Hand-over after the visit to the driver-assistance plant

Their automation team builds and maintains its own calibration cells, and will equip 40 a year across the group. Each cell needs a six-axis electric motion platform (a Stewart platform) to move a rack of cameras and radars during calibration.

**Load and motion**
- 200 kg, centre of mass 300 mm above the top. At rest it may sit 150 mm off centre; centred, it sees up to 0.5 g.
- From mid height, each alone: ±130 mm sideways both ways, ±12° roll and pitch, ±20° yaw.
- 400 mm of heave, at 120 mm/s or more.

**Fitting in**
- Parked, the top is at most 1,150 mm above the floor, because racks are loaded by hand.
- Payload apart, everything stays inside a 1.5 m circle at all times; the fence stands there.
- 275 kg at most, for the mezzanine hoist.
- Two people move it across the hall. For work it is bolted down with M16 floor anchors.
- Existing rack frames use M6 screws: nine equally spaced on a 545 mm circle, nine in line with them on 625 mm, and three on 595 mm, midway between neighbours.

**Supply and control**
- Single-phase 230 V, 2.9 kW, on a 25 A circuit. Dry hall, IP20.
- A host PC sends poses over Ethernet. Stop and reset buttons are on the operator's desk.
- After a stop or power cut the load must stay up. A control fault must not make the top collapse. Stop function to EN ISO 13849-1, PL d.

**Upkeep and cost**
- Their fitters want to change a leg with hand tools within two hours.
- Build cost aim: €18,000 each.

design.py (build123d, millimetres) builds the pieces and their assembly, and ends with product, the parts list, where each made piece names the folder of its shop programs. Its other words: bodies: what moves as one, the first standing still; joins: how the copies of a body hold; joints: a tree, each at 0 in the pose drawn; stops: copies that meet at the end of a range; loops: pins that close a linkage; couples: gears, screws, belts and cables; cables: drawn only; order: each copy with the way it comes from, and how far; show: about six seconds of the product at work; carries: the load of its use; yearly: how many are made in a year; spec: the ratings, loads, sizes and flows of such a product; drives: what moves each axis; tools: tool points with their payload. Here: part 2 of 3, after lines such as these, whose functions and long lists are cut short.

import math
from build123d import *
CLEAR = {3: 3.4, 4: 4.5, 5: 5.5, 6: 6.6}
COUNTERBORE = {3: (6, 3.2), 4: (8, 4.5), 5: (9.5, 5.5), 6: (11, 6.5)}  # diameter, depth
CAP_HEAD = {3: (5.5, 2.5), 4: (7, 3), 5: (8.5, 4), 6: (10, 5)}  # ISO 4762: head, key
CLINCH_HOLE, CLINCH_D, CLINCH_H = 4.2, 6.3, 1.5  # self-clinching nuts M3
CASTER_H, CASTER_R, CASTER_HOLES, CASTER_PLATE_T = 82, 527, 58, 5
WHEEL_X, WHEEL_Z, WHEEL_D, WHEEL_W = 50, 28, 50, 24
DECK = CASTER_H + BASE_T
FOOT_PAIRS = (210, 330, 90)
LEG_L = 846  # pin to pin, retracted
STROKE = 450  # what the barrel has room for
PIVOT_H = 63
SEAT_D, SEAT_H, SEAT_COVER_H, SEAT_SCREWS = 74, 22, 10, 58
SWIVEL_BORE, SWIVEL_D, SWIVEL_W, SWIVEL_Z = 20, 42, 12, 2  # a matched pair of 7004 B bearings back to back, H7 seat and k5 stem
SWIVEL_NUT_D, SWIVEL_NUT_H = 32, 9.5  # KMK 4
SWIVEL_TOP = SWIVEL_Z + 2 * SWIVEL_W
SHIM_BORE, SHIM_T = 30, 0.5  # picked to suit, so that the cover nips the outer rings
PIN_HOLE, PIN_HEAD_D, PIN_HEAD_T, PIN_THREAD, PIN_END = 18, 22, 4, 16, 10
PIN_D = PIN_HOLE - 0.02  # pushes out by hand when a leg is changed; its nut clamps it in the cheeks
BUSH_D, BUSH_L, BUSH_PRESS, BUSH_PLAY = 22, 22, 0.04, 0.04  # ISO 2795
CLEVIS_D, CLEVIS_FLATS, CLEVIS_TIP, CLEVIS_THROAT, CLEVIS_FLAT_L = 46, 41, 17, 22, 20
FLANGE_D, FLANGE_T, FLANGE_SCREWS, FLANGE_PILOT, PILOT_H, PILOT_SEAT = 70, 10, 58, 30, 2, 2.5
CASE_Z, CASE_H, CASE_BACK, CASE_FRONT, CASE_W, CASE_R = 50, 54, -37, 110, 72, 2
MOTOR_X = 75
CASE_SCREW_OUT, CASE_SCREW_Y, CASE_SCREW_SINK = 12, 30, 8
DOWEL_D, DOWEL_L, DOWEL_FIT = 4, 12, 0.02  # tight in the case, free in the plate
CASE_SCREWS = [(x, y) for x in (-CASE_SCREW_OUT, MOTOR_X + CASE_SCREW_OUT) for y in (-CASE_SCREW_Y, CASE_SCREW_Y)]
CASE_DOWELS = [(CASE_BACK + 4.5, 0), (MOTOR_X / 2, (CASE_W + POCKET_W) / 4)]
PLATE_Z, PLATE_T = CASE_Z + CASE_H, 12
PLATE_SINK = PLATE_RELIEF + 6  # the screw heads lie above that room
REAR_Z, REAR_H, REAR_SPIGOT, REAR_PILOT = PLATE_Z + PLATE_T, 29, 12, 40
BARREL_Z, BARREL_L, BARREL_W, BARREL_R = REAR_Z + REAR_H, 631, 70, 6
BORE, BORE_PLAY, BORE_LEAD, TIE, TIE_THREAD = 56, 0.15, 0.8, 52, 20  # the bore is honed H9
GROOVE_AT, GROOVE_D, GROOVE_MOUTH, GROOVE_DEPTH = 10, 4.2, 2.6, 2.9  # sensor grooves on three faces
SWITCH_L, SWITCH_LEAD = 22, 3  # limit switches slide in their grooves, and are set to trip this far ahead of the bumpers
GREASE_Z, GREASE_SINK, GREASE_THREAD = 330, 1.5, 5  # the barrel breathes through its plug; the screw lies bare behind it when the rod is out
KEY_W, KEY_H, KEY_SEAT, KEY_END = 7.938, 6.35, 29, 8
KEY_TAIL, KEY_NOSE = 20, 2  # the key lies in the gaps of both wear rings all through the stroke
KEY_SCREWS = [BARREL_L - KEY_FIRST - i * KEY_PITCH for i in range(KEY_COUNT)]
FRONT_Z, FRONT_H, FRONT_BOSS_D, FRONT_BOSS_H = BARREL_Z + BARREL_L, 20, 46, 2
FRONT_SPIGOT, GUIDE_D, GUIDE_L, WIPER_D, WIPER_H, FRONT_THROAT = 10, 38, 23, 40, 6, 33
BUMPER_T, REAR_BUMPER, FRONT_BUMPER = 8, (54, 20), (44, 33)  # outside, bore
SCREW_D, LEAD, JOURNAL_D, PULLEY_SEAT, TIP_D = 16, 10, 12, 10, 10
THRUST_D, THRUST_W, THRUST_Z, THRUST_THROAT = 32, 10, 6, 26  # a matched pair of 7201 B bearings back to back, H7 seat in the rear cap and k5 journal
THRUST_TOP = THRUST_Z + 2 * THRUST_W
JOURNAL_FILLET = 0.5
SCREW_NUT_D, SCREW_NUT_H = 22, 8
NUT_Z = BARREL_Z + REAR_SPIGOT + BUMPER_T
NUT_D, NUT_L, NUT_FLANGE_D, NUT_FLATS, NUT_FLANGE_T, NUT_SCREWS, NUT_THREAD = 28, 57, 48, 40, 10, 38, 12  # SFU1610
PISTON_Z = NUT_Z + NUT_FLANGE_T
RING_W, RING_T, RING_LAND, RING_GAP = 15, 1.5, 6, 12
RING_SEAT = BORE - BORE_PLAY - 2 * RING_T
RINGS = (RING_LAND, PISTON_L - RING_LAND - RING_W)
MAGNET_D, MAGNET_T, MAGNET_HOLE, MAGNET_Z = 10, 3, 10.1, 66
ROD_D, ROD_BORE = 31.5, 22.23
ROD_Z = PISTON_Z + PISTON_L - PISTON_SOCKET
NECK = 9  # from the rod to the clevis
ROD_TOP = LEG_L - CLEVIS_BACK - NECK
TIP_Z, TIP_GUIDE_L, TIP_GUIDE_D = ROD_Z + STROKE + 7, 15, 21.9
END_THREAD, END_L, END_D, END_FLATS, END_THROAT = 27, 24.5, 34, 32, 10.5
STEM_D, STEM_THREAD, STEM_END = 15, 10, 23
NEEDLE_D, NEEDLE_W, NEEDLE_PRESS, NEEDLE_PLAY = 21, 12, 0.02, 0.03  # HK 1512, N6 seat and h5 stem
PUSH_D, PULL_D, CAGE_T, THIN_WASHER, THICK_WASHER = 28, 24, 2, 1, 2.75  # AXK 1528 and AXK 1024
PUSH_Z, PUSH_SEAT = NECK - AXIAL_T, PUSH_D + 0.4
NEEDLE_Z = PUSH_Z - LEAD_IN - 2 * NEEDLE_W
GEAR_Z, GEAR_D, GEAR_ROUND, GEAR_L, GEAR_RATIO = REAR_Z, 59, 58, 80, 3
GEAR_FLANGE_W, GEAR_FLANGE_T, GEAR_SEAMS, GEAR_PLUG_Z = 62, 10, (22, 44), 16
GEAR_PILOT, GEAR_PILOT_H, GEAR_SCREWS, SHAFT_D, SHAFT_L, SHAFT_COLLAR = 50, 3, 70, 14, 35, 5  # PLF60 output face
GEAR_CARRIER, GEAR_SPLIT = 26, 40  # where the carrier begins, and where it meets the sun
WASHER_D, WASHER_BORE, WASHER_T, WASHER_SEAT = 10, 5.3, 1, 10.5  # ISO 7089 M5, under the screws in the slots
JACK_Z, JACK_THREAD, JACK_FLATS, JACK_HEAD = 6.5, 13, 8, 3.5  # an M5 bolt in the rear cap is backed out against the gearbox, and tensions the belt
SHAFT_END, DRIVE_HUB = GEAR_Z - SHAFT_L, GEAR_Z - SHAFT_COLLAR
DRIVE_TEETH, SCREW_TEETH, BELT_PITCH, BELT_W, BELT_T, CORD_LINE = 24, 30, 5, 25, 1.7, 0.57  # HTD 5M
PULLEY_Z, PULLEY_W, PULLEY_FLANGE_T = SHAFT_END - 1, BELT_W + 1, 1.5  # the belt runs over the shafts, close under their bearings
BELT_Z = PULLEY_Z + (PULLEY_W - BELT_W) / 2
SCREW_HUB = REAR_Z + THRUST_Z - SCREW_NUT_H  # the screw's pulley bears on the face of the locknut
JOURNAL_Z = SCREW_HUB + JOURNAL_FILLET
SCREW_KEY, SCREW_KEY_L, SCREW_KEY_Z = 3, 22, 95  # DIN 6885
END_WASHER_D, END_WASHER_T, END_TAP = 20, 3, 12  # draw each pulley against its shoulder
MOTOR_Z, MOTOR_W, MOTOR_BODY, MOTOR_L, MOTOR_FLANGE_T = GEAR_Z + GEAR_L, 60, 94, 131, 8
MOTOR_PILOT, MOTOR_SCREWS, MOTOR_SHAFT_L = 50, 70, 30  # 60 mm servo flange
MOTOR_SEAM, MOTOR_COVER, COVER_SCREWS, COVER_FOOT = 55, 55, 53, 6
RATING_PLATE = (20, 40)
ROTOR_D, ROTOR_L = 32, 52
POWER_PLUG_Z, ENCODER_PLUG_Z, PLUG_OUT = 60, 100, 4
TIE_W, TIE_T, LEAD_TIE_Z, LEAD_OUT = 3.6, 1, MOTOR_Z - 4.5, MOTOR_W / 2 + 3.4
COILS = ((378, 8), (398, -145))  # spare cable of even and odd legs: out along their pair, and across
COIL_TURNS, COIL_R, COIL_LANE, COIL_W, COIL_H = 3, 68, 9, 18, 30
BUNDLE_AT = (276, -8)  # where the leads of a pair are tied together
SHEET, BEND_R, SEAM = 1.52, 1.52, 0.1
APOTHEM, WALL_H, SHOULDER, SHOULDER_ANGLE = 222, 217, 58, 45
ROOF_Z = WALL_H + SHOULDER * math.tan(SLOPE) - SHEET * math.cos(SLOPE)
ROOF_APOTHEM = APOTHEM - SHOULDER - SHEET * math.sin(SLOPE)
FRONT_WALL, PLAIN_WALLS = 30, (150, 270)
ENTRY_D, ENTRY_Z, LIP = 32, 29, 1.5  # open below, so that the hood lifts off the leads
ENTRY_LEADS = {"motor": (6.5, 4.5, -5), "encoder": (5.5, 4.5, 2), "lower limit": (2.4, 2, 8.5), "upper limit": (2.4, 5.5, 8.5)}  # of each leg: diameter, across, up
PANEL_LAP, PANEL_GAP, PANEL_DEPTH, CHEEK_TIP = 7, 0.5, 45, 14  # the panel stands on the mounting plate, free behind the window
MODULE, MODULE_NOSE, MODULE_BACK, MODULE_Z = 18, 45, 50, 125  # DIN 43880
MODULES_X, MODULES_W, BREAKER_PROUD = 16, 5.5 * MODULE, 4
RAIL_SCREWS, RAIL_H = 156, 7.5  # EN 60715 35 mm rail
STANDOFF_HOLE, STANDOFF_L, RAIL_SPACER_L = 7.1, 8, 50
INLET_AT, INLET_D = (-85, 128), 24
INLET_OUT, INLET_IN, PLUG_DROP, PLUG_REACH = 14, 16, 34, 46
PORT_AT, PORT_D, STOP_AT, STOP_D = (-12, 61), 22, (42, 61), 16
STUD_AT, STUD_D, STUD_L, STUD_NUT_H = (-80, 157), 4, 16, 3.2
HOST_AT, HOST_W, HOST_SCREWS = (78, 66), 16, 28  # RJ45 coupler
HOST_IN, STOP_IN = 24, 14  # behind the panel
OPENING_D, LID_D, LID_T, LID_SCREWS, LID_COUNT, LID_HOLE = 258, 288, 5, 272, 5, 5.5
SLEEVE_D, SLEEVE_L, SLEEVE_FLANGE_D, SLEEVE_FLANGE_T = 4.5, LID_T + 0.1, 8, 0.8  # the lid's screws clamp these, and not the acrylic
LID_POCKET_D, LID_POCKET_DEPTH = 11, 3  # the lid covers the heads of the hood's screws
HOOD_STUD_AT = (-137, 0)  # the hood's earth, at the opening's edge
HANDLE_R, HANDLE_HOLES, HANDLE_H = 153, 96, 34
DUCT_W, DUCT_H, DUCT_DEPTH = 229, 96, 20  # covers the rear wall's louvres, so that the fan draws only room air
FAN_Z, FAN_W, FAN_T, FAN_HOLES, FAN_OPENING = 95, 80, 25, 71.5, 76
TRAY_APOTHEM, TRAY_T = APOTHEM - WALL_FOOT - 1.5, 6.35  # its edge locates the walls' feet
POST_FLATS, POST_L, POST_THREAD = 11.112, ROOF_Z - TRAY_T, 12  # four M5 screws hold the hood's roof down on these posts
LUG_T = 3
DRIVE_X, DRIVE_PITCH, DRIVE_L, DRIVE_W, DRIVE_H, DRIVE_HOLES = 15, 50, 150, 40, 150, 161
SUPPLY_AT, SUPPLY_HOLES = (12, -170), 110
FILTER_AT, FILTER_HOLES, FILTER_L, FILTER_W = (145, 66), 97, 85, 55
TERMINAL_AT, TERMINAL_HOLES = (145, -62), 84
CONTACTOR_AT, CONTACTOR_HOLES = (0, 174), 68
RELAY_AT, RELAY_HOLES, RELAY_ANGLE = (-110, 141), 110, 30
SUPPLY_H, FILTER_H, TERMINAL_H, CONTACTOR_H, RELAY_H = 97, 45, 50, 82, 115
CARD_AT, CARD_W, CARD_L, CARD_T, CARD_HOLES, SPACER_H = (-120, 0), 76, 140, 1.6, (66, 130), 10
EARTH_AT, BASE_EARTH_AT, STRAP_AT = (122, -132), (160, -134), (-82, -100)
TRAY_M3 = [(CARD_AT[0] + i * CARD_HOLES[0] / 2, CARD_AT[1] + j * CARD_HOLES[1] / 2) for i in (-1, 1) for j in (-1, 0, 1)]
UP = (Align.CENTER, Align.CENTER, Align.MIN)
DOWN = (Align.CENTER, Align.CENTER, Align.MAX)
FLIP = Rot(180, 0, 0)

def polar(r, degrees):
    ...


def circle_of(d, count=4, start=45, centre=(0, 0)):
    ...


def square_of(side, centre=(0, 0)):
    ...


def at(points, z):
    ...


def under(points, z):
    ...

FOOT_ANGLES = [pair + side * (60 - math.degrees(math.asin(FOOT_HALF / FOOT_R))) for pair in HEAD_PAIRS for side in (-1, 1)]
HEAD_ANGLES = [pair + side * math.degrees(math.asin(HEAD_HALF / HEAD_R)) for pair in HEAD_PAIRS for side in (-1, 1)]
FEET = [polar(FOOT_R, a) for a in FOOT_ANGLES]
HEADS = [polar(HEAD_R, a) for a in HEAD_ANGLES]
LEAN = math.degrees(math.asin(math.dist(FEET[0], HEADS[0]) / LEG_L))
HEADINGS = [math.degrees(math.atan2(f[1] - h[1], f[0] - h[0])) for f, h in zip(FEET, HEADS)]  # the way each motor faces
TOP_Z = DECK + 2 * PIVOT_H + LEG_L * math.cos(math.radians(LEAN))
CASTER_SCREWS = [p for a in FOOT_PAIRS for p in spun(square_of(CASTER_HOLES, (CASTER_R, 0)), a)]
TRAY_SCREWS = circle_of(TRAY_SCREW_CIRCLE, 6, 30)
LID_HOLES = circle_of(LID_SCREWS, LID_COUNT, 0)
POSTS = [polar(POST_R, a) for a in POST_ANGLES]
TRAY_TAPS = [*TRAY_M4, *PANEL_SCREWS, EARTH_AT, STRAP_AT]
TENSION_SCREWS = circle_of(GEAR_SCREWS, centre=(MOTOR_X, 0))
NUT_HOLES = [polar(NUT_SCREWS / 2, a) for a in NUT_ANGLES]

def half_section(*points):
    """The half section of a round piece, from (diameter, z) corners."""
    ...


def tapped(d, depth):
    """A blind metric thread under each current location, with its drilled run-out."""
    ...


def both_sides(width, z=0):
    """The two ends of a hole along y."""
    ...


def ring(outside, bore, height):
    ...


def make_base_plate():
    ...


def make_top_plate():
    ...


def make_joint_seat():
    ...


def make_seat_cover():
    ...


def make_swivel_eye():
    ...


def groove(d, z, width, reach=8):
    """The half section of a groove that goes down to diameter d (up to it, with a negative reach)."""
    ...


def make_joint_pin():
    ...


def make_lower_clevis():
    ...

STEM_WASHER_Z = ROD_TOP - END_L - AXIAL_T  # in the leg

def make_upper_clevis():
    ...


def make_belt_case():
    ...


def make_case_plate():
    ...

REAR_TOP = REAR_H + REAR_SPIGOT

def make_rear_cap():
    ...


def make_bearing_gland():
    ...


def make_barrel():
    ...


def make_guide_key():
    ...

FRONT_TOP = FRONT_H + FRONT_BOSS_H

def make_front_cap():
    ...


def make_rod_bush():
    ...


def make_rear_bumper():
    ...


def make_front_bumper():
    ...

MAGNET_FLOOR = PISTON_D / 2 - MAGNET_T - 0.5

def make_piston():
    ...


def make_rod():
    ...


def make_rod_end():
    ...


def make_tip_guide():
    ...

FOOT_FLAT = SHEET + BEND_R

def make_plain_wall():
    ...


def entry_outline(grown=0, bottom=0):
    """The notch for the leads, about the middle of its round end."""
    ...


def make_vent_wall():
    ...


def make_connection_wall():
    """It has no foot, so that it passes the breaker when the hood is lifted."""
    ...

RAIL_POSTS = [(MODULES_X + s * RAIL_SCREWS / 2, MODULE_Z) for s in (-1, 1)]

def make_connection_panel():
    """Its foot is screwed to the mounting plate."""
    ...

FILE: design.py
HANDLE_SCREWS = [(i * HANDLE_R, j * HANDLE_HOLES / 2) for i in (-1, 1) for j in (-1, 1)]


def roof_outline():
    with BuildSketch() as outline:
        RegularPolygon(ROOF_APOTHEM - SEAM / 2, 6, major_radius=False, rotation=30)
        Circle(OPENING_D / 2, mode=Mode.SUBTRACT)
        for places, d in ((HANDLE_SCREWS, CLEAR[4]), (LID_HOLES, CLINCH_HOLE), (POSTS, CLEAR[5]), ([HOOD_STUD_AT], STUD_D)):
            with Locations(*places):
                Circle(d / 2, mode=Mode.SUBTRACT)
    return outline.sketch


def make_cabinet_roof():
    with BuildPart() as part:
        extrude(roof_outline(), amount=SHEET)
    return part.part


def make_lid():
    with BuildPart() as part:
        Cylinder(LID_D / 2, LID_T, align=UP)
        with Locations(*LID_HOLES):
            Hole(LID_HOLE / 2)
        with Locations(*under(POSTS, 0)):
            Hole(LID_POCKET_D / 2, LID_POCKET_DEPTH)
    return part.part


def tray_outline():
    with BuildSketch() as outline:
        RegularPolygon(TRAY_APOTHEM, 6, major_radius=False, rotation=30)
        fillet(outline.vertices(), 10)
    return outline.sketch


def make_mounting_plate():
    with BuildPart() as part:
        extrude(tray_outline(), amount=TRAY_T)
        for places, d in ((TRAY_SCREWS + POSTS, CLEAR[5]), ([BASE_EARTH_AT], CLEAR[4]), (TRAY_TAPS, 4), (TRAY_M3, 3)):
            with Locations(*places):
                Hole(d / 2)
    return part.part


def make_cabinet_post():
    with BuildPart() as part:
        with BuildSketch():
            RegularPolygon(POST_FLATS / 2, 6, major_radius=False)
        extrude(amount=POST_L)
        with Locations(FLIP, (0, 0, POST_L)):
            tapped(5, POST_THREAD)
    return part.part


def make_fan_duct():
    """A shallow pan, whose rim is welded to the wall; the fan sits on its back."""
    with BuildPart() as part:
        for plane, span, length in ((Plane.XZ, DUCT_H, DUCT_W), (Plane.YZ, DUCT_W, DUCT_H)):
            with BuildSketch(plane):
                with Locations((0, DUCT_DEPTH)):
                    RectangleRounded(span, 2 * DUCT_DEPTH, BEND_R + SHEET)
                    RectangleRounded(span - 2 * SHEET, 2 * (DUCT_DEPTH - SHEET), BEND_R, mode=Mode.SUBTRACT)
                Rectangle(span, 2 * DUCT_DEPTH, mode=Mode.INTERSECT)
            extrude(amount=length / 2 - FOOT_FLAT, both=True)
        Hole(FAN_OPENING / 2)
        with Locations(*square_of(FAN_HOLES)):
            Hole(CLINCH_HOLE / 2)
    return part.part


CARD_SCREWS = [(x - CARD_AT[0], y - CARD_AT[1]) for x, y in TRAY_M3]


def make_control_card():
    with BuildPart() as part:
        Box(CARD_W, CARD_L, CARD_T, align=UP)
        with Locations(*CARD_SCREWS):
            Hole(3.2 / 2)
    return part.part


# ================================================================ bought: fasteners
def make_cap_screw(d, length):
    head, key = CAP_HEAD[d]
    tip = min(0.12 * d, 0.6)
    with BuildPart() as part:
        revolve(half_section((0, -length), (d - 2 * tip, -length), (d, tip - length), (d, 0), (head, 0), (head, 0.9 * d), (0.9 * head, d), (0, d)), Axis.Z)
        with BuildSketch(Plane.XY.offset(d)):
            RegularPolygon(key / 2, 6, major_radius=False)
        extrude(amount=-0.55 * d, mode=Mode.SUBTRACT)
    return part.part


def make_button_screw(d, length):
    head, tip = 1.9 * d, 0.12 * d
    with BuildPart() as part:
        revolve(half_section((0, -length), (d - 2 * tip, -length), (d, tip - length), (d, 0), (head, 0), (head, 0.08 * d), (0.91 * head, 0.22 * d), (0.78 * d, 0.55 * d),
                             (0, 0.55 * d)), Axis.Z)
        with BuildSketch(Plane.XY.offset(0.55 * d)):
            RegularPolygon(0.32 * d, 6, major_radius=False)
        extrude(amount=-0.35 * d, mode=Mode.SUBTRACT)
    return part.part


def make_hex_nut(d, flats, height):
    with BuildPart() as part:
        with BuildSketch():
            RegularPolygon(flats / 2, 6, major_radius=False)
            Circle(d / 2, mode=Mode.SUBTRACT)
        extrude(amount=height)
    return part.part


def make_jack_screw(length):
    with BuildPart() as part:
        with BuildSketch():
            RegularPolygon(JACK_FLATS / 2, 6, major_radius=False)
        extrude(amount=JACK_HEAD)
        Cylinder(5 / 2, length, align=DOWN)
        chamfer(part.edges().sort_by(Axis.Z)[0], 0.6)
    return part.part


def make_lid_sleeve():
    with BuildPart() as part:
        Cylinder(SLEEVE_D / 2, SLEEVE_L, align=UP)
        with Locations((0, 0, SLEEVE_L)):
            Cylinder(SLEEVE_FLANGE_D / 2, SLEEVE_FLANGE_T, align=UP)
        Hole(3.2 / 2)
    return part.part


def make_stem_nut():
    nut = make_hex_nut(STEM_THREAD, 16, 8.4)
    with BuildPart() as part:
        add(nut)
        revolve(half_section((STEM_THREAD, 8.4), (15, 8.4), (15, 10.4), (12.8, 11.4), (STEM_THREAD, 11.4)), Axis.Z)  # nylon insert
    return part.part


def make_earth_stud():
    with BuildPart() as part:
        Cylinder(STUD_D / 2, STUD_L, align=UP)
    return part.part


def make_round_nut(d, outside, height):
    with BuildPart() as part:
        revolve(half_section((d, 0), (outside - 3, 0), (outside, 1), (outside, height - 1), (outside - 2, height), (d, height)), Axis.Z)
        with PolarLocations(outside / 2, 4):
            Box(4, 4, height, align=UP, mode=Mode.SUBTRACT)  # for a hook spanner
    return part.part


def make_clinch_nut():
    with BuildPart() as part:
        revolve(half_section((3, -0.9), (CLINCH_HOLE, -0.9), (CLINCH_HOLE, 0), (CLINCH_D, 0), (CLINCH_D, CLINCH_H), (3, CLINCH_H)), Axis.Z)
    return part.part


def make_dowel():
    with BuildPart() as part:
        Cylinder(DOWEL_D / 2, DOWEL_L, align=UP)
        chamfer(part.edges().filter_by(GeomType.CIRCLE), 0.4)
    return part.part


def make_e_clip():
    with BuildPart() as part:
        Cylinder(8, 1, align=UP)
        Hole(4)
        Box(10, 6.6, 1, align=(Align.MIN, Align.CENTER, Align.MIN), mode=Mode.SUBTRACT)
    return part.part


def make_spacer(d, flats, length, stud, socket):
    with BuildPart() as part:
        with BuildSketch():
            RegularPolygon(flats / 2, 6, major_radius=False)
        extrude(amount=length)
        Cylinder(d / 2, stud, align=DOWN)
        with Locations((0, 0, length)):
            Hole(d / 2, socket)
    return part.part


# ================================================================ bought: bearings and drive train
def ball_track(bore, outside, width, play):
    """Where the balls run in the inner ring, as corners of a half section."""
    race = bore + 0.32 * (outside - bore) + play
    return [(race, width / 2 - 3 + play), (race - 2.4, width / 2 - 1.5 + play), (race - 2.4, width / 2 + 1.5 - play), (race, width / 2 + 3 - play)]


def make_inner_ring(bore, outside, width):
    track = ball_track(bore, outside, width, 0)
    with BuildPart() as part:
        revolve(half_section((bore, 0), (track[0][0], 0), *track, (track[0][0], width), (bore, width)), Axis.Z)
    return part.part


def make_outer_ring(bore, outside, width):
    """The outer ring with its balls and cage."""
    track, land = ball_track(bore, outside, width, 0.03), outside - 0.32 * (outside - bore)
    with BuildPart() as part:
        revolve(half_section((land, width), (outside, width), (outside, 0), (land, 0), (land, 1), (track[0][0], 1), *track, (track[0][0], width - 1), (land, width - 1)), Axis.Z)
    return part.part


def make_sleeve(outside, bore, length):
    """A bush or a drawn-cup needle bearing, as it sits in its seat."""
    with BuildPart() as part:
        Cylinder(outside / 2, length, align=UP)
        Hole(bore / 2)
        chamfer(part.edges().filter_by(GeomType.CIRCLE), 0.4)
    return part.part


def make_thrust_cage(outside, bore, washer):
    """A needle thrust cage on the washer that stands still."""
    with BuildPart() as part:
        Cylinder(outside / 2, washer, align=UP)
        Cylinder(outside / 2 - 0.2, washer + CAGE_T, align=UP)
        Hole(bore / 2 + 0.05)
    return part.part


CLIP_Z = TIP_Z + TIP_GUIDE_L + 0.2


def make_ball_screw():
    shoulder = REAR_Z + THRUST_TOP
    with BuildPart() as part:  # the ball track is left plain
        revolve(half_section((0, SHAFT_END), (PULLEY_SEAT, SHAFT_END), (PULLEY_SEAT, JOURNAL_Z), (JOURNAL_D, JOURNAL_Z), (JOURNAL_D, shoulder), (SCREW_D, shoulder),
                             (SCREW_D, TIP_Z), (TIP_D, TIP_Z), (TIP_D, CLIP_Z + 4), (0, CLIP_Z + 4)), Axis.Z)
        fillet(part.edges().filter_by(GeomType.CIRCLE).filter_by_position(Axis.Z, SCREW_HUB, JOURNAL_Z + 1).sort_by(SortBy.RADIUS)[0], JOURNAL_FILLET)
        revolve(groove(8, CLIP_Z, 1.05), Axis.Z, mode=Mode.SUBTRACT)
        with Locations((0, 0, SHAFT_END)):
            Hole(4 / 2, END_TAP)
        with BuildSketch(Plane.YZ.offset(PULLEY_SEAT / 2 - 1.8)):
            with Locations((0, SCREW_KEY_Z)):
                SlotOverall(SCREW_KEY_L, SCREW_KEY, rotation=90)
        extrude(amount=SCREW_KEY, mode=Mode.SUBTRACT)
    return part.part


def make_screw_key():
    with BuildPart() as part:
        with BuildSketch(Plane.YZ):
            SlotOverall(SCREW_KEY_L, SCREW_KEY, rotation=90)
        extrude(amount=SCREW_KEY)
    return part.part


def make_ball_nut():
    with BuildPart() as part:
        Cylinder(NUT_FLANGE_D / 2, NUT_FLANGE_T, align=UP)
        Cylinder(NUT_D / 2, NUT_L, align=UP)
        Box(NUT_FLATS, 2 * NUT_FLANGE_D, NUT_L, align=UP, mode=Mode.INTERSECT)
        Hole(SCREW_D / 2 + 0.05)
        with Locations(*NUT_HOLES):
            Hole(CLEAR[5] / 2)
    return part.part


def make_wear_ring():
    with BuildPart() as part:
        add(ring(BORE - BORE_PLAY, RING_SEAT, RING_W - 0.2))
        Box(BORE, RING_GAP, RING_W, align=(Align.MIN, Align.CENTER, Align.MIN), mode=Mode.SUBTRACT)  # open at the key
    return part.part


def make_wiper():
    with BuildPart() as part:
        revolve(half_section((ROD_D + 2, 0), (WIPER_D, 0), (WIPER_D, WIPER_H - 1), (ROD_D + 3, WIPER_H - 1), (ROD_D + 1, WIPER_H + 1), (ROD_D, WIPER_H + 1),
                             (ROD_D, WIPER_H - 1)), Axis.Z)
    return part.part


def pulley_r(teeth):
    return teeth * BELT_PITCH / (2 * math.pi) - CORD_LINE


def make_pulley(teeth, bore, key, hub, flanged):
    """A 5M pulley; its hub ends at the height hub in the leg."""
    r = pulley_r(teeth)
    with BuildPart() as part:
        with BuildSketch():
            Circle(r)
            with PolarLocations(r - 0.6, teeth):
                Circle(1.55, mode=Mode.SUBTRACT)
        extrude(amount=PULLEY_W)
        if flanged:
            with Locations((0, 0, -PULLEY_FLANGE_T), (0, 0, PULLEY_W)):
                Cylinder(r + 3, PULLEY_FLANGE_T, align=UP)
        Cylinder(bore / 2 + 5.5, hub - PULLEY_Z, align=UP)
        Hole(bore / 2)
        Box(bore / 2 + 0.46 * key, key, 2 * (hub - PULLEY_Z), align=(Align.MIN, Align.CENTER, Align.CENTER), mode=Mode.SUBTRACT)
    return part.part


def belt_outline(grown):
    """Round both pulleys, from the screw's axis."""
    large, small = pulley_r(SCREW_TEETH) + grown, pulley_r(DRIVE_TEETH) + grown
    leaves = math.degrees(math.acos((large - small) / MOTOR_X))
    (x0, y0), (x1, y1) = polar(large, leaves), polar(small, leaves)
    with BuildSketch() as outline:
        with BuildLine():
            ThreePointArc((x0, y0), (-large, 0), (x0, -y0))
            Line((x0, -y0), (MOTOR_X + x1, -y1))
            ThreePointArc((MOTOR_X + x1, -y1), (MOTOR_X + small, 0), (MOTOR_X + x1, y1))
            Line((MOTOR_X + x1, y1), (x0, y0))
        make_face()
    return outline.sketch


def make_belt():
    back, face = belt_outline(BELT_T), belt_outline(0)
    with BuildPart() as part:  # drawn without its teeth
        extrude(back, amount=BELT_W)
        extrude(face, amount=BELT_W, mode=Mode.SUBTRACT)
    return part.part


def make_gearbox_case():
    with BuildPart() as part:
        revolve(half_section((0, -GEAR_PILOT_H), (GEAR_PILOT, -GEAR_PILOT_H), (GEAR_PILOT, 0), (GEAR_D, 0), (GEAR_D, GEAR_ROUND), (0, GEAR_ROUND)), Axis.Z)
        with BuildSketch():
            RectangleRounded(GEAR_FLANGE_W, GEAR_FLANGE_W, CASE_R)
        extrude(amount=GEAR_FLANGE_T)
        for z in GEAR_SEAMS:
            revolve(groove(GEAR_D - 1.2, z, 1), Axis.Z, mode=Mode.SUBTRACT)  # seams of the ring gear
        with BuildSketch(Plane.XY.offset(GEAR_ROUND)):
            RectangleRounded(MOTOR_W, MOTOR_W, 4)
        extrude(amount=GEAR_L - GEAR_ROUND)
        revolve(half_section((GEAR_D, GEAR_ROUND), (GEAR_D + 28, GEAR_ROUND), (GEAR_D + 28, GEAR_ROUND + 14)), Axis.Z, mode=Mode.SUBTRACT)  # square to round
        revolve(half_section((0, -GEAR_PILOT_H), (17.1, -GEAR_PILOT_H), (17.1, GEAR_CARRIER), (40.2, GEAR_CARRIER), (40.2, GEAR_SPLIT + 0.2), (26.1, GEAR_SPLIT + 0.2),
                             (26.1, GEAR_L - 4), (MOTOR_PILOT, GEAR_L - 4), (MOTOR_PILOT, GEAR_L), (0, GEAR_L)), Axis.Z, mode=Mode.SUBTRACT)
        with Locations(*circle_of(GEAR_SCREWS)):
            Hole(5 / 2, GEAR_FLANGE_T)
        with Locations(*at(circle_of(MOTOR_SCREWS), GEAR_L)):
            Hole(5 / 2, 10)
        with Locations(*both_sides(MOTOR_W, GEAR_L - 9)):
            Hole(4, 1)  # plugs over the input clamp
        with Locations(Plane((GEAR_D / 2, 0, GEAR_PLUG_Z), z_dir=(1, 0, 0))):
            Hole(2, 1)  # grease plug
    return part.part


def make_gearbox_output():
    end, shoulder = SHAFT_END - GEAR_Z, DRIVE_HUB - GEAR_Z
    with BuildPart() as part:
        revolve(half_section((0, end), (SHAFT_D, end), (SHAFT_D, shoulder), (17, shoulder), (17, GEAR_CARRIER + 0.1), (40, GEAR_CARRIER + 0.1), (40, GEAR_SPLIT),
                             (0, GEAR_SPLIT)), Axis.Z)
        with Locations((0, 0, end + 3)):
            Box(SHAFT_D / 2 + 2, 5, 24, align=(Align.MIN, Align.CENTER, Align.MIN))  # fitted key
        with Locations((0, 0, end)):
            Hole(5 / 2, END_TAP)
    return part.part


def make_gearbox_input():
    with BuildPart() as part:
        with Locations((0, 0, GEAR_SPLIT + 0.3)):
            Cylinder(13, GEAR_L - GEAR_SPLIT - 5, align=UP)
        with Locations((0, 0, GEAR_L)):
            Hole(SHAFT_D / 2, MOTOR_SHAFT_L)
            Box(SHAFT_D / 2 + 2.3, 5, MOTOR_SHAFT_L, align=(Align.MIN, Align.CENTER, Align.MAX), mode=Mode.SUBTRACT)
    return part.part


def make_motor():
    with BuildPart() as part:
        with BuildSketch():
            RectangleRounded(MOTOR_W, MOTOR_W, 4)
        extrude(amount=MOTOR_FLANGE_T)
        with BuildSketch(Plane.XY.offset(MOTOR_FLANGE_T)):
            Rectangle(MOTOR_W - 4, MOTOR_W - 4)
            with Locations(*square_of(MOTOR_W)):
                RectangleRounded(21, 21, 5, mode=Mode.SUBTRACT)  # flutes for the flange screws
            with PolarLocations(MOTOR_W / 2 - 2, 4):
                with Locations((0, -12), (0, 12)):
                    Rectangle(2, 3, mode=Mode.SUBTRACT)
        extrude(amount=MOTOR_BODY - MOTOR_FLANGE_T)
        with BuildSketch(Plane.XY.offset(MOTOR_BODY)) as cover:
            Rectangle(MOTOR_COVER, MOTOR_COVER)
            chamfer(cover.vertices(), 14)
        extrude(amount=MOTOR_L - MOTOR_BODY)
        chamfer(part.edges().group_by(Axis.Z)[-1], 2.5)
        with Locations((0, 0, MOTOR_L)):
            Hole(14, 0.5)  # label recess
        with BuildSketch(Plane.YZ.offset(MOTOR_W / 2 - 2)):
            with Locations((0, (MOTOR_FLANGE_T + MOTOR_SEAM) / 2)):
                RectangleRounded(*RATING_PLATE, 1.5)
        extrude(amount=0.5)
        with BuildSketch(Plane.XY.offset(MOTOR_SEAM)):  # seam of the brake's housing
            Rectangle(MOTOR_W, MOTOR_W)
            Rectangle(MOTOR_W - 5, MOTOR_W - 5, mode=Mode.SUBTRACT)
        extrude(amount=0.8, mode=Mode.SUBTRACT)
        with BuildSketch(Plane.XY.offset(MOTOR_BODY + COVER_FOOT)):  # the encoder cover's ribs, and flutes for its screws
            with PolarLocations(MOTOR_COVER / 2, 3, 90, 270):
                with Locations((0, -7), (0, 7)):
                    Rectangle(2, 3)
            with Locations(*circle_of(COVER_SCREWS)):
                Circle(3.5)
        extrude(amount=MOTOR_L - MOTOR_BODY, mode=Mode.SUBTRACT)
        with Locations(*at(circle_of(COVER_SCREWS), MOTOR_BODY + COVER_FOOT)):
            Cylinder(2.25, 2.5, align=UP)
        with Locations((MOTOR_W / 2 - 3, 0, POWER_PLUG_Z), (MOTOR_W / 2 - 3, 0, ENCODER_PLUG_Z)):
            Box(2 * PLUG_OUT + 5, 20, 24, align=(Align.MIN, Align.CENTER, Align.MIN))
        chamfer(part.edges().group_by(Axis.X)[-1], 2)
        with Locations(*[Plane((MOTOR_W / 2 + 2 * PLUG_OUT + 2, y, z + 12), z_dir=(1, 0, 0)) for y in (-5.5, 5.5) for z in (POWER_PLUG_Z, ENCODER_PLUG_Z)]):
            Hole(1.75, 1)  # the plugs' screws
        Cylinder(MOTOR_PILOT / 2, 3, align=DOWN)
        revolve(half_section((0, -3), (15.1, -3), (15.1, 14), (ROTOR_D + 1, 14), (ROTOR_D + 1, 15 + ROTOR_L), (12.1, 15 + ROTOR_L), (12.1, MOTOR_BODY + 10),
                             (0, MOTOR_BODY + 10)), Axis.Z, mode=Mode.SUBTRACT)
        with Locations(*circle_of(MOTOR_SCREWS)):
            Hole(CLEAR[5] / 2, MOTOR_FLANGE_T)
    return part.part


def make_motor_rotor():
    with BuildPart() as part:
        revolve(half_section((0, -MOTOR_SHAFT_L), (SHAFT_D, -MOTOR_SHAFT_L), (SHAFT_D, -3), (15, -3), (15, 14.5), (ROTOR_D, 14.5), (ROTOR_D, 14.5 + ROTOR_L),
                             (12, 14.5 + ROTOR_L), (12, MOTOR_BODY + 9), (0, MOTOR_BODY + 9)), Axis.Z)
        with Locations((0, 0, -7)):
            Box(SHAFT_D / 2 + 2, 5, 20, align=(Align.MIN, Align.CENTER, Align.MAX))  # fitted key
    return part.part


def cable_tie(inside, head_at):
    """A tie drawn tight round the sketch inside."""
    with BuildPart() as part:
        with BuildSketch():
            add(inside)
            offset(amount=TIE_T)
            with Locations(head_at):
                Rectangle(5, 4, align=(Align.CENTER, Align.MIN))
            add(inside, mode=Mode.SUBTRACT)
        extrude(amount=TIE_W)
    return part.part


def make_lead_tie():
    half = MOTOR_W / 2
    with BuildSketch() as inside:
        Polygon((-half, -half), (half, -half), (LEAD_OUT + 3.4, -7), (LEAD_OUT + 3.4, 7), (half, half), (-half, half), align=None)
        fillet(inside.vertices(), 4)
    return cable_tie(inside.sketch, (-10, half))


def make_coil_tie():
    with BuildSketch() as inside:
        RectangleRounded(COIL_W, COIL_H, 4)
    return cable_tie(inside.sketch, (0, COIL_H / 2))


def make_limit_switch():
    with BuildPart() as part:
        Cylinder(GROOVE_D / 2 - 0.05, SWITCH_L)
        Box(GROOVE_DEPTH - 0.1, GROOVE_MOUTH - 0.2, SWITCH_L, align=(Align.MAX, Align.CENTER, Align.CENTER))
    return part.part


def make_grease_plug():
    with BuildPart() as part:
        Cylinder(GREASE_THREAD / 2, 5, align=DOWN)
        Cylinder(4.25, 2, align=UP)
        with BuildSketch(Plane.XY.offset(2)):
            RegularPolygon(1.25, 6, major_radius=False)
        extrude(amount=-2, mode=Mode.SUBTRACT)
    return part.part


def make_magnet():
    with BuildPart() as part:
        Cylinder(MAGNET_D / 2, MAGNET_T, align=UP)
        chamfer(part.edges().filter_by(GeomType.CIRCLE), 0.15)
    return part.part


# ================================================================ bought: casters and cabinet fittings
def make_caster_frame():
    with BuildPart() as part:
        with BuildSketch(Plane.XY.offset(CASTER_H)):
            RectangleRounded(73, 73, 7)
            with Locations(*square_of(CASTER_HOLES)):
                Circle(3.5, mode=Mode.SUBTRACT)
        extrude(amount=-CASTER_PLATE_T)
        revolve(half_section((0, 14), (50, 14), (50, 6), (67, 6), (72, 9), (72, 68), (58, 71), (58, CASTER_H - CASTER_PLATE_T), (0, CASTER_H - CASTER_PLATE_T)), Axis.Z)
        with BuildSketch(Plane.XZ):
            Polygon((0, 18), (WHEEL_X, 18), (WHEEL_X + 8, WHEEL_Z + 6), (34, 68), (0, 68), align=None)
            with Locations((WHEEL_X, WHEEL_Z)):
                Circle(11)
        extrude(amount=18, both=True)
        with Locations(Plane.XZ.shift_origin((WHEEL_X, 0, WHEEL_Z))):
            Cylinder(WHEEL_D / 2 + 1, WHEEL_W + 1, mode=Mode.SUBTRACT)
            Hole(4)
        with Locations((0, 0, 42)):
            Box(40, 80, 20, align=UP, mode=Mode.SUBTRACT)  # window for the thumb wheel
            Cylinder(24, 20, align=UP, mode=Mode.SUBTRACT)
        Hole(6, 66)
    return part.part


def make_caster_wheel():
    with BuildPart() as part:
        with Locations(Plane.XZ.shift_origin((WHEEL_X, 0, WHEEL_Z))):
            Cylinder(WHEEL_D / 2, WHEEL_W)
            fillet(part.edges().filter_by(GeomType.CIRCLE), 3)
            Cylinder(4, 38)
    return part.part


def make_caster_foot():
    with BuildPart() as part:
        revolve(half_section((0, 0), (48, 0), (48, 8), (40, 12), (12, 12), (12, 66), (0, 66)), Axis.Z)
    return part.part


def make_caster_thumb_wheel():
    with BuildPart() as part:
        with BuildSketch(Plane.XY.offset(42)):
            Circle(23)
            with PolarLocations(24, 10):
                Circle(3.5, mode=Mode.SUBTRACT)
            Circle(6, mode=Mode.SUBTRACT)
        extrude(amount=16)
    return part.part


def make_handle():
    half = HANDLE_HOLES / 2
    with BuildPart() as part:
        with BuildSketch(Plane.YZ) as side:
            Polygon((-half - 12, 0), (4 - half, 0), (15 - half, HANDLE_H - 6), (half - 15, HANDLE_H - 6), (half - 4, 0), (half + 12, 0), (half + 12, 4), (half + 6, 4),
                    (half - 9, HANDLE_H), (9 - half, HANDLE_H), (-half - 6, 4), (-half - 12, 4), align=None)
            fillet(side.vertices().filter_by(lambda v: v.Y > 20), 5)
        extrude(amount=6.5, both=True)
        toes = part.edges().filter_by(Axis.Z).group_by(Axis.Y)
        fillet(toes[0] + toes[-1], 4)
        with Locations((0, -half), (0, half)):
            Hole(4 / 2, 8)
    return part.part


def make_entry_grommet():
    """Slides into its notch, with a lip on each side of the sheet."""
    core, lip = entry_outline(), entry_outline(LIP, FOOT_FLAT)
    with BuildPart() as part:
        extrude(core, amount=SHEET)
        with BuildSketch(Plane.XY.offset(-LIP), Plane.XY.offset(SHEET)):
            add(lip)
        extrude(amount=LIP)
        for d, across, up in ENTRY_LEADS.values():
            with Locations((-across, up), (across, up)):
                Hole(d / 2)
    return part.part


def make_port_grommet():
    rim = PORT_D + 2 * LIP
    with BuildPart() as part:
        revolve(half_section((0, -LIP), (rim, -LIP), (rim, 0), (PORT_D, 0), (PORT_D, SHEET), (rim, SHEET), (rim, SHEET + LIP), (0, SHEET + LIP)), Axis.Z)
        with Locations((0, 0, SHEET + LIP)):
            Hole(7, SHEET + 2)  # down to a membrane, which keeps fingers out of the spare port
    return part.part

def make_mains_inlet():
    with BuildPart() as part:
        revolve(half_section((0, -INLET_IN), (INLET_D, -INLET_IN), (INLET_D, 0), (30, 0), (30, 3), (INLET_D, 3), (INLET_D, INLET_OUT), (0, INLET_OUT)), Axis.Z)
    return part.part


def make_mains_plug():
    with BuildPart() as part:
        revolve(half_section((INLET_D, 5), (29, 5), (29, 20), (23, 22), (23, PLUG_REACH + 6), (17, PLUG_REACH + 11), (0, PLUG_REACH + 11), (0, INLET_OUT),
                             (INLET_D, INLET_OUT)), Axis.Z)
        with Locations(Plane((0, 0, PLUG_REACH), z_dir=(0, -1, 0))):
            Cylinder(9, PLUG_DROP - 10, align=UP)
            Cylinder(7, PLUG_DROP, align=UP)
    return part.part


def make_stop_socket():
    with BuildPart() as part:
        revolve(half_section((0, -STOP_IN), (STOP_D, -STOP_IN), (STOP_D, 0), (22, 0), (22, 2), (20, 3), (13, 3), (13, -5), (0, -5)), Axis.Z)
    return part.part


def make_host_socket():
    with BuildPart() as part:
        with BuildSketch():
            RectangleRounded(HOST_W + 4, HOST_W + 6, 3)
            SlotCenterToCenter(HOST_SCREWS, 8, rotation=90)
            with Locations((0, -HOST_SCREWS / 2), (0, HOST_SCREWS / 2)):
                Circle(CLEAR[3] / 2, mode=Mode.SUBTRACT)
        extrude(amount=2.5)
        Box(HOST_W, HOST_W, HOST_IN, align=DOWN)
        with BuildSketch(Plane.XY.offset(2.5)):  # RJ45 mouth, and the slot for its latch
            with Locations((0, 1.5)):
                Rectangle(11.8, 7.5)
            Rectangle(6.2, 5.5, align=(Align.CENTER, Align.MAX))
        extrude(amount=-14, mode=Mode.SUBTRACT)
    return part.part


def make_rail():
    """35 mm top-hat rail along x; its lips lie at z = 0."""
    with BuildPart() as part:
        with BuildSketch(Plane.YZ):
            Polygon((0, -RAIL_H), (13.5, -RAIL_H), (13.5, -1), (17.5, -1), (17.5, 0), (12.5, 0), (12.5, 1 - RAIL_H), (0, 1 - RAIL_H), align=None)
            mirror(about=Plane.YZ)
        extrude(amount=RAIL_SCREWS / 2 + 8, both=True)
        with Locations((-RAIL_SCREWS / 2, 0), (RAIL_SCREWS / 2, 0)):
            Hole(CLEAR[4] / 2)
    return part.part


MODULE_FACE = MODULE_BACK + 14
BREAKER_FACE = MODULE_FACE + BREAKER_PROUD


def module_case(units, face=MODULE_FACE):
    """A modular device that clips on the rail; z = 0 is the rail's face."""
    with BuildPart() as part:
        with BuildSketch(Plane.YZ):
            Polygon((0, 0), (17.5, 0), (17.5, -1), (15.5, -1), (15.5, -5), (40, -5), (40, MODULE_BACK - 1), (MODULE_NOSE / 2, MODULE_BACK - 1), (MODULE_NOSE / 2, face),
                    (0, face), align=None)
            mirror(about=Plane.YZ)
        extrude(amount=units * MODULE / 2 - 0.05, both=True)
    return part.part


def make_breaker():
    case = module_case(3.5, BREAKER_FACE)
    with BuildPart() as part:
        add(case)
        with Locations((20, 10, BREAKER_FACE)):
            Box(8, 6, 2, align=UP)  # test button
        with Locations(*[((i - 1.75) * MODULE, 0, BREAKER_FACE) for i in (1, 2)]):
            Box(0.6, MODULE_NOSE, 1, mode=Mode.SUBTRACT)  # seams of its two poles
    return part.part


def make_breaker_lever():
    with BuildPart() as part:
        with Locations((-22, -8, BREAKER_FACE), (-5, -8, BREAKER_FACE)):
            Box(13, 12, 6, align=UP)
        with Locations((-13.5, -10, BREAKER_FACE + 6)):
            Box(32, 6, 4, align=UP)
    return part.part


def make_surge_arrester():
    return module_case(2)


# ================================================================ bought: on the mounting plate
def lugged_box(length, width, height, holes):
    """A unit that stands on two screw lugs, which lie along x."""
    with BuildPart() as part:
        Box(length, width, height, align=UP)
        Box(holes + 9, min(width, 24), LUG_T, align=UP)
        with Locations((-holes / 2, 0), (holes / 2, 0)):
            Hole(CLEAR[4] / 2)
    return part.part


# sockets on a drive's face, along x
DRIVE_PLUGS = {"mains": 62, "motor": 40, "encoder": 18, "limits": -2, "stop and 24 V": -20, "bus out": -42, "bus in": -60}
DRIVE_TOP = DRIVE_H + 10


def make_servo_drive():
    box = lugged_box(DRIVE_L, DRIVE_W, DRIVE_H, DRIVE_HOLES)
    with BuildPart() as part:
        add(box)
        with Locations(*[(0, DRIVE_W / 2, z) for z in range(15, 90, 12)]):
            Box(DRIVE_L, 20, 7, mode=Mode.SUBTRACT)  # heat sink
        with Locations(*[(x, 0, DRIVE_H) for x in DRIVE_PLUGS.values()]):
            Box(14, 26, DRIVE_TOP - DRIVE_H, align=UP)
    return part.part


def make_power_supply():
    return lugged_box(99, 30, SUPPLY_H, SUPPLY_HOLES)


def make_mains_filter():
    return lugged_box(FILTER_L, FILTER_W, FILTER_H, FILTER_HOLES)


def make_terminal_block():
    return lugged_box(72, 45, TERMINAL_H, TERMINAL_HOLES)


def make_contactor():
    return lugged_box(56, 45, CONTACTOR_H, CONTACTOR_HOLES)


def make_safety_unit():
    return lugged_box(99, 22.5, RELAY_H, RELAY_HOLES)


def make_fan():
    with BuildPart() as part:
        with BuildSketch():
            RectangleRounded(FAN_W, FAN_W, 4)
            Circle(FAN_OPENING / 2, mode=Mode.SUBTRACT)
            Circle(15)
            with PolarLocations(26, 7):
                Rectangle(26, 3)
            with Locations(*square_of(FAN_HOLES)):
                Circle(CLEAR[3] / 2, mode=Mode.SUBTRACT)
        extrude(amount=FAN_T)
    return part.part


def make_earth_lug(width=5):
    with BuildPart() as part:
        with BuildSketch():
            Circle(4.5)
            Rectangle(16, width, align=(Align.MAX, Align.CENTER))
            Circle(2.15, mode=Mode.SUBTRACT)
        extrude(amount=SHEET)
    return part.part


# ================================================================ places
LEGS = [Pos(*f, DECK + PIVOT_H) * Rot(0, 0, a) * Rot(0, -LEAN, 0) for f, a in zip(FEET, HEADINGS)]
SEATS = [*[Pos(*f, DECK) * Rot(0, 0, a) for f, a in zip(FEET, FOOT_ANGLES)], *[Pos(*h, TOP_Z) * Rot(0, 0, a) * FLIP for h, a in zip(HEADS, HEAD_ANGLES)]]
EYES = [*[Pos(*f, DECK) * Rot(0, 0, a) for f, a in zip(FEET, HEADINGS)], *[Pos(*h, TOP_Z) * Rot(0, 0, a) * FLIP for h, a in zip(HEADS, HEADINGS)]]
# each pin's frame, z toward its nut: the lower nuts face away from their pair, the upper ones toward the middle
PINS = [leg * Pos(0, 0, z) * Rot(way * (90 if k % 2 else -90), 0, 0) for z, way in ((0, 1), (LEG_L, -1)) for k, leg in enumerate(LEGS)]
CASTERS = [Rot(0, 0, a) * Pos(CASTER_R, 0, 0) * Rot(0, 0, -90) for a in FOOT_PAIRS]
PAIRS = [Rot(0, 0, FOOT_PAIRS[(k + 1) // 2 % 3]) * Pos(0, 0, DECK) for k in range(6)]  # x runs out between each leg and its neighbour
SPARES = [pair * Pos(*COILS[k % 2]) for k, pair in enumerate(PAIRS)]
COIL_TIES = [coil * Rot(0, 0, a) * Pos(COIL_R - COIL_LANE / 2 - 1.5, TIE_W / 2, COIL_H / 2 + TIE_T) * Rot(90, 0, 0) for coil in SPARES for a in (135, 315)]
COIL_TIES += [pair * Pos(*BUNDLE_AT, COIL_H / 2 + TIE_T) * Rot(0, 0, 90) * Rot(90, 0, 0) for pair in PAIRS[::2]]
TRAY = Rot(0, 0, FRONT_WALL) * Pos(0, 0, DECK + TRAY_T)
ROOF = Rot(0, 0, FRONT_WALL) * Pos(0, 0, DECK + ROOF_Z)


def wall(azimuth):
    return Rot(0, 0, azimuth + 90) * Pos(0, -APOTHEM, DECK)


PANEL = wall(FRONT_WALL) * Pos(0, 2 * SHEET + PANEL_GAP, 0) * Rot(90, 0, 0)  # z = 0 is its inner face, +z outward
RAIL = PANEL * Pos(MODULES_X, MODULE_Z, -MODULE_BACK)
BREAKER_X, ARRESTER_X = 0, 2.75 * MODULE
FAN = TRAY * Pos(SHEET + DUCT_DEPTH - APOTHEM, 0, FAN_Z - TRAY_T) * Rot(0, 90, 0)
# on the earth stud, the supply's lug has a nut of its own; the second nut holds the lugs of the mounting plate and of the surge arrester
STUD_LUGS = [PANEL * Pos(*STUD_AT, -depth) * Rot(0, 0, a) for depth, a in ((SHEET, 0), (2 * SHEET + STUD_NUT_H, 270), (3 * SHEET + STUD_NUT_H, 180))]
TRAY_LUGS = [TRAY * Pos(*EARTH_AT) * Rot(0, 0, 90), TRAY * Pos(*BASE_EARTH_AT) * Rot(0, 0, 270), TRAY * Pos(*STRAP_AT) * Rot(0, 0, 90)]
HOOD_TAB = ROOF * Pos(*HOOD_STUD_AT, -SHEET) * Rot(0, 0, 110)
SWITCHES = [PISTON_Z + MAGNET_Z + travel for travel in (SWITCH_LEAD, STROKE - SWITCH_LEAD)]


def on_legs(part, *places):
    return [leg * place * part for leg in LEGS for place in places]


def level(z, x=0):
    return Pos(x, 0, z)


def screws(points, z, upward=False):
    return [Pos(x, y, z) * (FLIP if upward else Pos()) for x, y in points]


if __name__ == "__main__":
    cap = {size: make_cap_screw(*size) for size in ((3, 8), (3, 30), (4, 6), (4, 8), (4, 12), (4, 16), (5, 12), (5, 16), (5, 55), (6, 20), (6, 25), (6, 35), (6, 50))}
    button = {size: make_button_screw(*size) for size in ((3, 6), (3, 12), (4, 8), (5, 12), (5, 20))}
    swivel, thrust = (SWIVEL_BORE, SWIVEL_D, SWIVEL_W), (JOURNAL_D, THRUST_D, THRUST_W)
    swivel_levels = [level(SWIVEL_Z + i * SWIVEL_W) for i in range(2)]
    thrust_levels = [level(REAR_Z + THRUST_Z + i * THRUST_W) for i in range(2)]
    seat, seat_cover, eye, pin = make_joint_seat(), make_seat_cover(), make_swivel_eye(), make_joint_pin()
    pin_bush, needle_bearing = make_sleeve(BUSH_D + BUSH_PRESS, PIN_D + BUSH_PLAY, BUSH_L), make_sleeve(NEEDLE_D, STEM_D + NEEDLE_PLAY, NEEDLE_W)
    swivel_inner, swivel_outer, shim = make_inner_ring(*swivel), make_outer_ring(*swivel), ring(SWIVEL_D, SHIM_BORE, SHIM_T)
    swivel_nut, pin_nut = make_round_nut(SWIVEL_BORE, SWIVEL_NUT_D, SWIVEL_NUT_H), make_round_nut(PIN_THREAD, 30, 8)
    caster_frame, caster_wheel, caster_foot, thumb_wheel = make_caster_frame(), make_caster_wheel(), make_caster_foot(), make_caster_thumb_wheel()
    plain_wall, vent_wall, handle, clinch_nut = make_plain_wall(), make_vent_wall(), make_handle(), make_clinch_nut()
    entry_grommet, post, earth_nut = make_entry_grommet(), make_cabinet_post(), make_hex_nut(STUD_D, 7, STUD_NUT_H)
    earth_lug, standoff, rail_spacer = make_earth_lug(), ring(STANDOFF_HOLE, 4, STANDOFF_L), make_spacer(4, 7, RAIL_SPACER_L, 6, 10)
    servo_drive, card_spacer, coil_tie = make_servo_drive(), make_spacer(3, 5.5, SPACER_H, 5, 7), make_coil_tie()
    earth_stud, lid_sleeve = make_earth_stud(), make_lid_sleeve()
    journal_washer_z, pulley_washer_z = PULLEY_Z - END_WASHER_T, PULLEY_Z - PULLEY_FLANGE_T - END_WASHER_T

    assembly = Compound(children=[
        Pos(0, 0, CASTER_H) * make_base_plate(),  # Base plate-1
        Pos(0, 0, TOP_Z) * make_top_plate(),  # Top plate-1
        *[c * caster_frame for c in CASTERS],  # Caster frame
        *[c * caster_wheel for c in CASTERS],  # Caster wheel
        *[c * caster_foot for c in CASTERS],  # Caster foot
        *[c * thumb_wheel for c in CASTERS],  # Caster thumb wheel
        *[p * cap[6, 20] for p in screws(CASTER_SCREWS, CASTER_H - CASTER_PLATE_T, True)],  # Caster screw

        *[s * seat for s in SEATS],  # Joint seat
        *[s * level(SEAT_H) * seat_cover for s in SEATS],  # Seat cover
        *[s * p * cap[6, 35] for s in SEATS for p in screws(circle_of(SEAT_SCREWS), SEAT_H + SEAT_COVER_H - COUNTERBORE[6][1])],  # Seat screw
        *[s * z * swivel_outer for s in SEATS for z in swivel_levels],  # Swivel bearing outer ring
        *[s * level(SWIVEL_TOP) * shim for s in SEATS],  # Swivel shim
        *[e * z * swivel_inner for e in EYES for z in swivel_levels],  # Swivel bearing inner ring
        *[e * eye for e in EYES],  # Swivel eye
        *[e * level(SWIVEL_Z) * FLIP * swivel_nut for e in EYES],  # Swivel locknut
        *[p * level(-BUSH_L / 2) * pin_bush for p in PINS],  # Pin bush
        *[p * level(-CLEVIS_FLATS / 2) * pin for p in PINS],  # Joint pin
        *[p * level(CLEVIS_FLATS / 2) * pin_nut for p in PINS],  # Pin locknut

        *on_legs(make_lower_clevis(), level(0)),  # Lower clevis
        *on_legs(cap[6, 20], *screws(circle_of(FLANGE_SCREWS), CASE_Z - FLANGE_T, True)),  # Clevis screw
        *on_legs(make_belt_case(), level(CASE_Z)),  # Belt case
        *on_legs(cap[5, 55], *screws(CASE_SCREWS, CASE_Z + CASE_SCREW_SINK, True)),  # Case screw
        *on_legs(make_dowel(), *screws(CASE_DOWELS, PLATE_Z - DOWEL_L / 2)),  # Case dowel
        *on_legs(make_case_plate(), level(PLATE_Z)),  # Case plate
        *on_legs(cap[6, 50], *screws(square_of(TIE), PLATE_Z + PLATE_SINK, True)),  # Barrel screw
        *on_legs(make_rear_cap(), level(REAR_Z)),  # Rear cap
        *on_legs(make_outer_ring(*thrust), *thrust_levels),  # Screw bearing outer ring
        *on_legs(make_inner_ring(*thrust), *thrust_levels),  # Screw bearing inner ring
        *on_legs(make_bearing_gland(), level(REAR_Z + THRUST_TOP)),  # Bearing gland
        *on_legs(make_rear_bumper(), level(REAR_Z + REAR_TOP)),  # Rear bumper
        *on_legs(make_barrel(), level(BARREL_Z)),  # Barrel
        *on_legs(make_guide_key(), level(BARREL_Z + KEY_SCREWS[-1] - KEY_TAIL, KEY_SEAT - KEY_H / 2)),  # Guide key
        *on_legs(cap[3, 8], *[level(BARREL_Z + z, BARREL_W / 2 - COUNTERBORE[3][1]) * Rot(0, 90, 0) for z in KEY_SCREWS]),  # Key screw
        *on_legs(make_grease_plug(), level(BARREL_Z + GREASE_Z, GREASE_SINK - BARREL_W / 2) * Rot(0, -90, 0)),  # Grease plug
        *on_legs(make_limit_switch(), *[Pos(GROOVE_DEPTH - BARREL_W / 2, s * GROOVE_AT, z) for s, z in zip((-1, 1), SWITCHES)]),  # Limit switch
        *on_legs(make_front_cap(), level(FRONT_Z)),  # Front cap
        *on_legs(cap[6, 25], *screws(square_of(TIE), FRONT_Z + FRONT_H - COUNTERBORE[6][1])),  # Front cap screw
        *on_legs(make_rod_bush(), level(FRONT_Z - FRONT_SPIGOT)),  # Rod bush
        *on_legs(make_wiper(), level(FRONT_Z + FRONT_TOP - WIPER_H)),  # Wiper seal
        *on_legs(make_front_bumper(), level(FRONT_Z - FRONT_SPIGOT - BUMPER_T)),  # Front bumper

        *on_legs(make_ball_screw(), level(0)),  # Ball screw
        *on_legs(make_round_nut(JOURNAL_D, SCREW_NUT_D, SCREW_NUT_H), level(REAR_Z + THRUST_Z) * FLIP),  # Screw locknut
        *on_legs(make_tip_guide(), level(TIP_Z + 0.1)),  # Tip guide
        *on_legs(make_e_clip(), level(CLIP_Z)),  # Tip clip
        *on_legs(make_ball_nut(), level(NUT_Z)),  # Ball nut
        *on_legs(button[5, 20], *screws(NUT_HOLES, NUT_Z, True)),  # Ball nut screw
        *on_legs(make_piston(), level(PISTON_Z)),  # Piston
        *on_legs(make_wear_ring(), *[level(PISTON_Z + z + 0.1) for z in RINGS]),  # Wear ring
        *on_legs(make_magnet(), level(PISTON_Z + MAGNET_Z, -MAGNET_FLOOR) * Rot(0, -90, 0)),  # Magnet
        *on_legs(make_rod(), level(ROD_Z)),  # Rod
        *on_legs(make_rod_end(), level(ROD_TOP)),  # Rod end
        *on_legs(needle_bearing, *[level(ROD_TOP + NEEDLE_Z + i * NEEDLE_W) for i in range(2)]),  # Twist bearing
        *on_legs(make_thrust_cage(PUSH_D, STEM_D, THICK_WASHER), level(ROD_TOP + PUSH_Z)),  # Push bearing
        *on_legs(ring(PUSH_D, STEM_D, THIN_WASHER), level(ROD_TOP + NECK - THIN_WASHER)),  # Push bearing washer
        *on_legs(make_upper_clevis(), level(LEG_L)),  # Upper clevis
        *on_legs(make_thrust_cage(PULL_D, STEM_THREAD, THIN_WASHER), level(ROD_TOP - END_L) * FLIP),  # Pull bearing
        *on_legs(ring(PULL_D, STEM_THREAD + 0.05, THICK_WASHER), level(STEM_WASHER_Z)),  # Stem washer
        *on_legs(make_stem_nut(), level(STEM_WASHER_Z) * FLIP),  # Stem nut

        *on_legs(make_screw_key(), level(SCREW_KEY_Z, PULLEY_SEAT / 2 - 1.8)),  # Pulley key
        *on_legs(make_pulley(SCREW_TEETH, PULLEY_SEAT, SCREW_KEY, SCREW_HUB, flanged=False), level(PULLEY_Z)),  # Screw pulley
        *on_legs(make_pulley(DRIVE_TEETH, SHAFT_D, 5, DRIVE_HUB, flanged=True), level(PULLEY_Z, MOTOR_X)),  # Drive pulley
        *on_legs(ring(END_WASHER_D, CLEAR[4], END_WASHER_T), level(journal_washer_z)),  # Journal washer
        *on_legs(cap[4, 12], level(journal_washer_z) * FLIP),  # Journal screw, thread lock
        *on_legs(ring(END_WASHER_D, CLEAR[5], END_WASHER_T), level(pulley_washer_z, MOTOR_X)),  # Pulley washer
        *on_legs(cap[5, 12], level(pulley_washer_z, MOTOR_X) * FLIP),  # Pulley screw, thread lock
        *on_legs(make_belt(), level(BELT_Z)),  # Belt
        *on_legs(make_jack_screw(16), level(REAR_Z + JACK_Z, MOTOR_X - GEAR_FLANGE_W / 2 - JACK_HEAD) * Rot(0, 90, 0)),  # Jack screw, thread lock
        *on_legs(ring(WASHER_D, WASHER_BORE, WASHER_T), *screws(TENSION_SCREWS, PLATE_Z + PLATE_SINK, True)),  # Tension washer
        *on_legs(cap[5, 12], *screws(TENSION_SCREWS, PLATE_Z + PLATE_SINK - WASHER_T, True)),  # Tension screw
        *on_legs(make_gearbox_case(), level(GEAR_Z, MOTOR_X)),  # Gearbox case
        *on_legs(make_gearbox_output(), level(GEAR_Z, MOTOR_X)),  # Gearbox output
        *on_legs(make_gearbox_input(), level(GEAR_Z, MOTOR_X)),  # Gearbox input
        *on_legs(make_motor(), level(MOTOR_Z, MOTOR_X)),  # Motor
        *on_legs(make_motor_rotor(), level(MOTOR_Z, MOTOR_X)),  # Motor rotor
        *on_legs(cap[5, 16], *screws(circle_of(MOTOR_SCREWS, centre=(MOTOR_X, 0)), MOTOR_Z + MOTOR_FLANGE_T)),  # Motor screw
        *on_legs(make_lead_tie(), level(LEAD_TIE_Z, MOTOR_X)),  # Lead tie
        *[place * coil_tie for place in COIL_TIES],  # Coil tie

        wall(FRONT_WALL) * make_connection_wall(),  # Connection wall-1
        *[wall(a) * vent_wall for a in FOOT_PAIRS],  # Vent wall
        *[wall(a) * plain_wall for a in PLAIN_WALLS],  # Plain wall
        ROOF * make_cabinet_roof(),  # Cabinet roof-1
        PANEL * make_connection_panel(),  # Connection panel-1
        FAN * FLIP * make_fan_duct(),  # Fan duct-1
        FAN * make_fan(),  # Fan-1
        *[FAN * p * clinch_nut for p in screws(square_of(FAN_HOLES), -SHEET, True)],  # Fan nut
        *[FAN * p * cap[3, 30] for p in screws(square_of(FAN_HOLES), FAN_T)],  # Fan screw
        *[wall(a) * Pos(0, SHEET, ENTRY_Z) * Rot(90, 0, 0) * entry_grommet for a in FOOT_PAIRS],  # Entry grommet
        ROOF * level(SHEET) * make_lid(),  # Lid-1
        *[ROOF * p * clinch_nut for p in screws(LID_HOLES, 0, True)],  # Lid nut
        *[ROOF * p * lid_sleeve for p in screws(LID_HOLES, SHEET)],  # Lid sleeve
        *[ROOF * p * button[3, 12] for p in screws(LID_HOLES, SHEET + SLEEVE_L + SLEEVE_FLANGE_T)],  # Lid screw
        *[ROOF * p * button[5, 12] for p in screws(POSTS, SHEET)],  # Hood screw
        *[ROOF * level(SHEET, s * HANDLE_R) * handle for s in (-1, 1)],  # Handle
        *[ROOF * p * button[4, 8] for p in screws(HANDLE_SCREWS, 0, True)],  # Handle screw
        *[PANEL * p * standoff for p in screws(RAIL_POSTS, SHEET, True)],  # Rail standoff
        *[PANEL * p * rail_spacer for p in screws(RAIL_POSTS, SHEET - STANDOFF_L, True)],  # Rail spacer
        RAIL * make_rail(),  # Rail-1
        *[PANEL * p * button[4, 8] for p in screws(RAIL_POSTS, -MODULE_BACK - RAIL_H, True)],  # Rail screw
        RAIL * Pos(BREAKER_X, 0) * make_breaker(),  # Breaker-1
        RAIL * Pos(BREAKER_X, 0) * make_breaker_lever(),  # Breaker lever-1
        RAIL * Pos(ARRESTER_X, 0) * make_surge_arrester(),  # Surge arrester-1
        PANEL * Pos(*INLET_AT, SHEET) * make_mains_inlet(),  # Mains inlet-1
        PANEL * Pos(*INLET_AT) * FLIP * make_hex_nut(INLET_D, 28, 4),  # Inlet nut-1
        PANEL * Pos(*INLET_AT, SHEET) * make_mains_plug(),  # Mains plug-1
        PANEL * Pos(*PORT_AT) * make_port_grommet(),  # Port grommet-1
        PANEL * Pos(*STOP_AT, SHEET) * make_stop_socket(),  # Stop socket-1
        PANEL * Pos(*STOP_AT) * FLIP * make_hex_nut(STOP_D, 19, 3),  # Stop socket nut-1
        *[sheet * Pos(*p, SHEET) * FLIP * earth_stud for sheet, p in ((PANEL, STUD_AT), (ROOF, HOOD_STUD_AT))],  # Earth stud
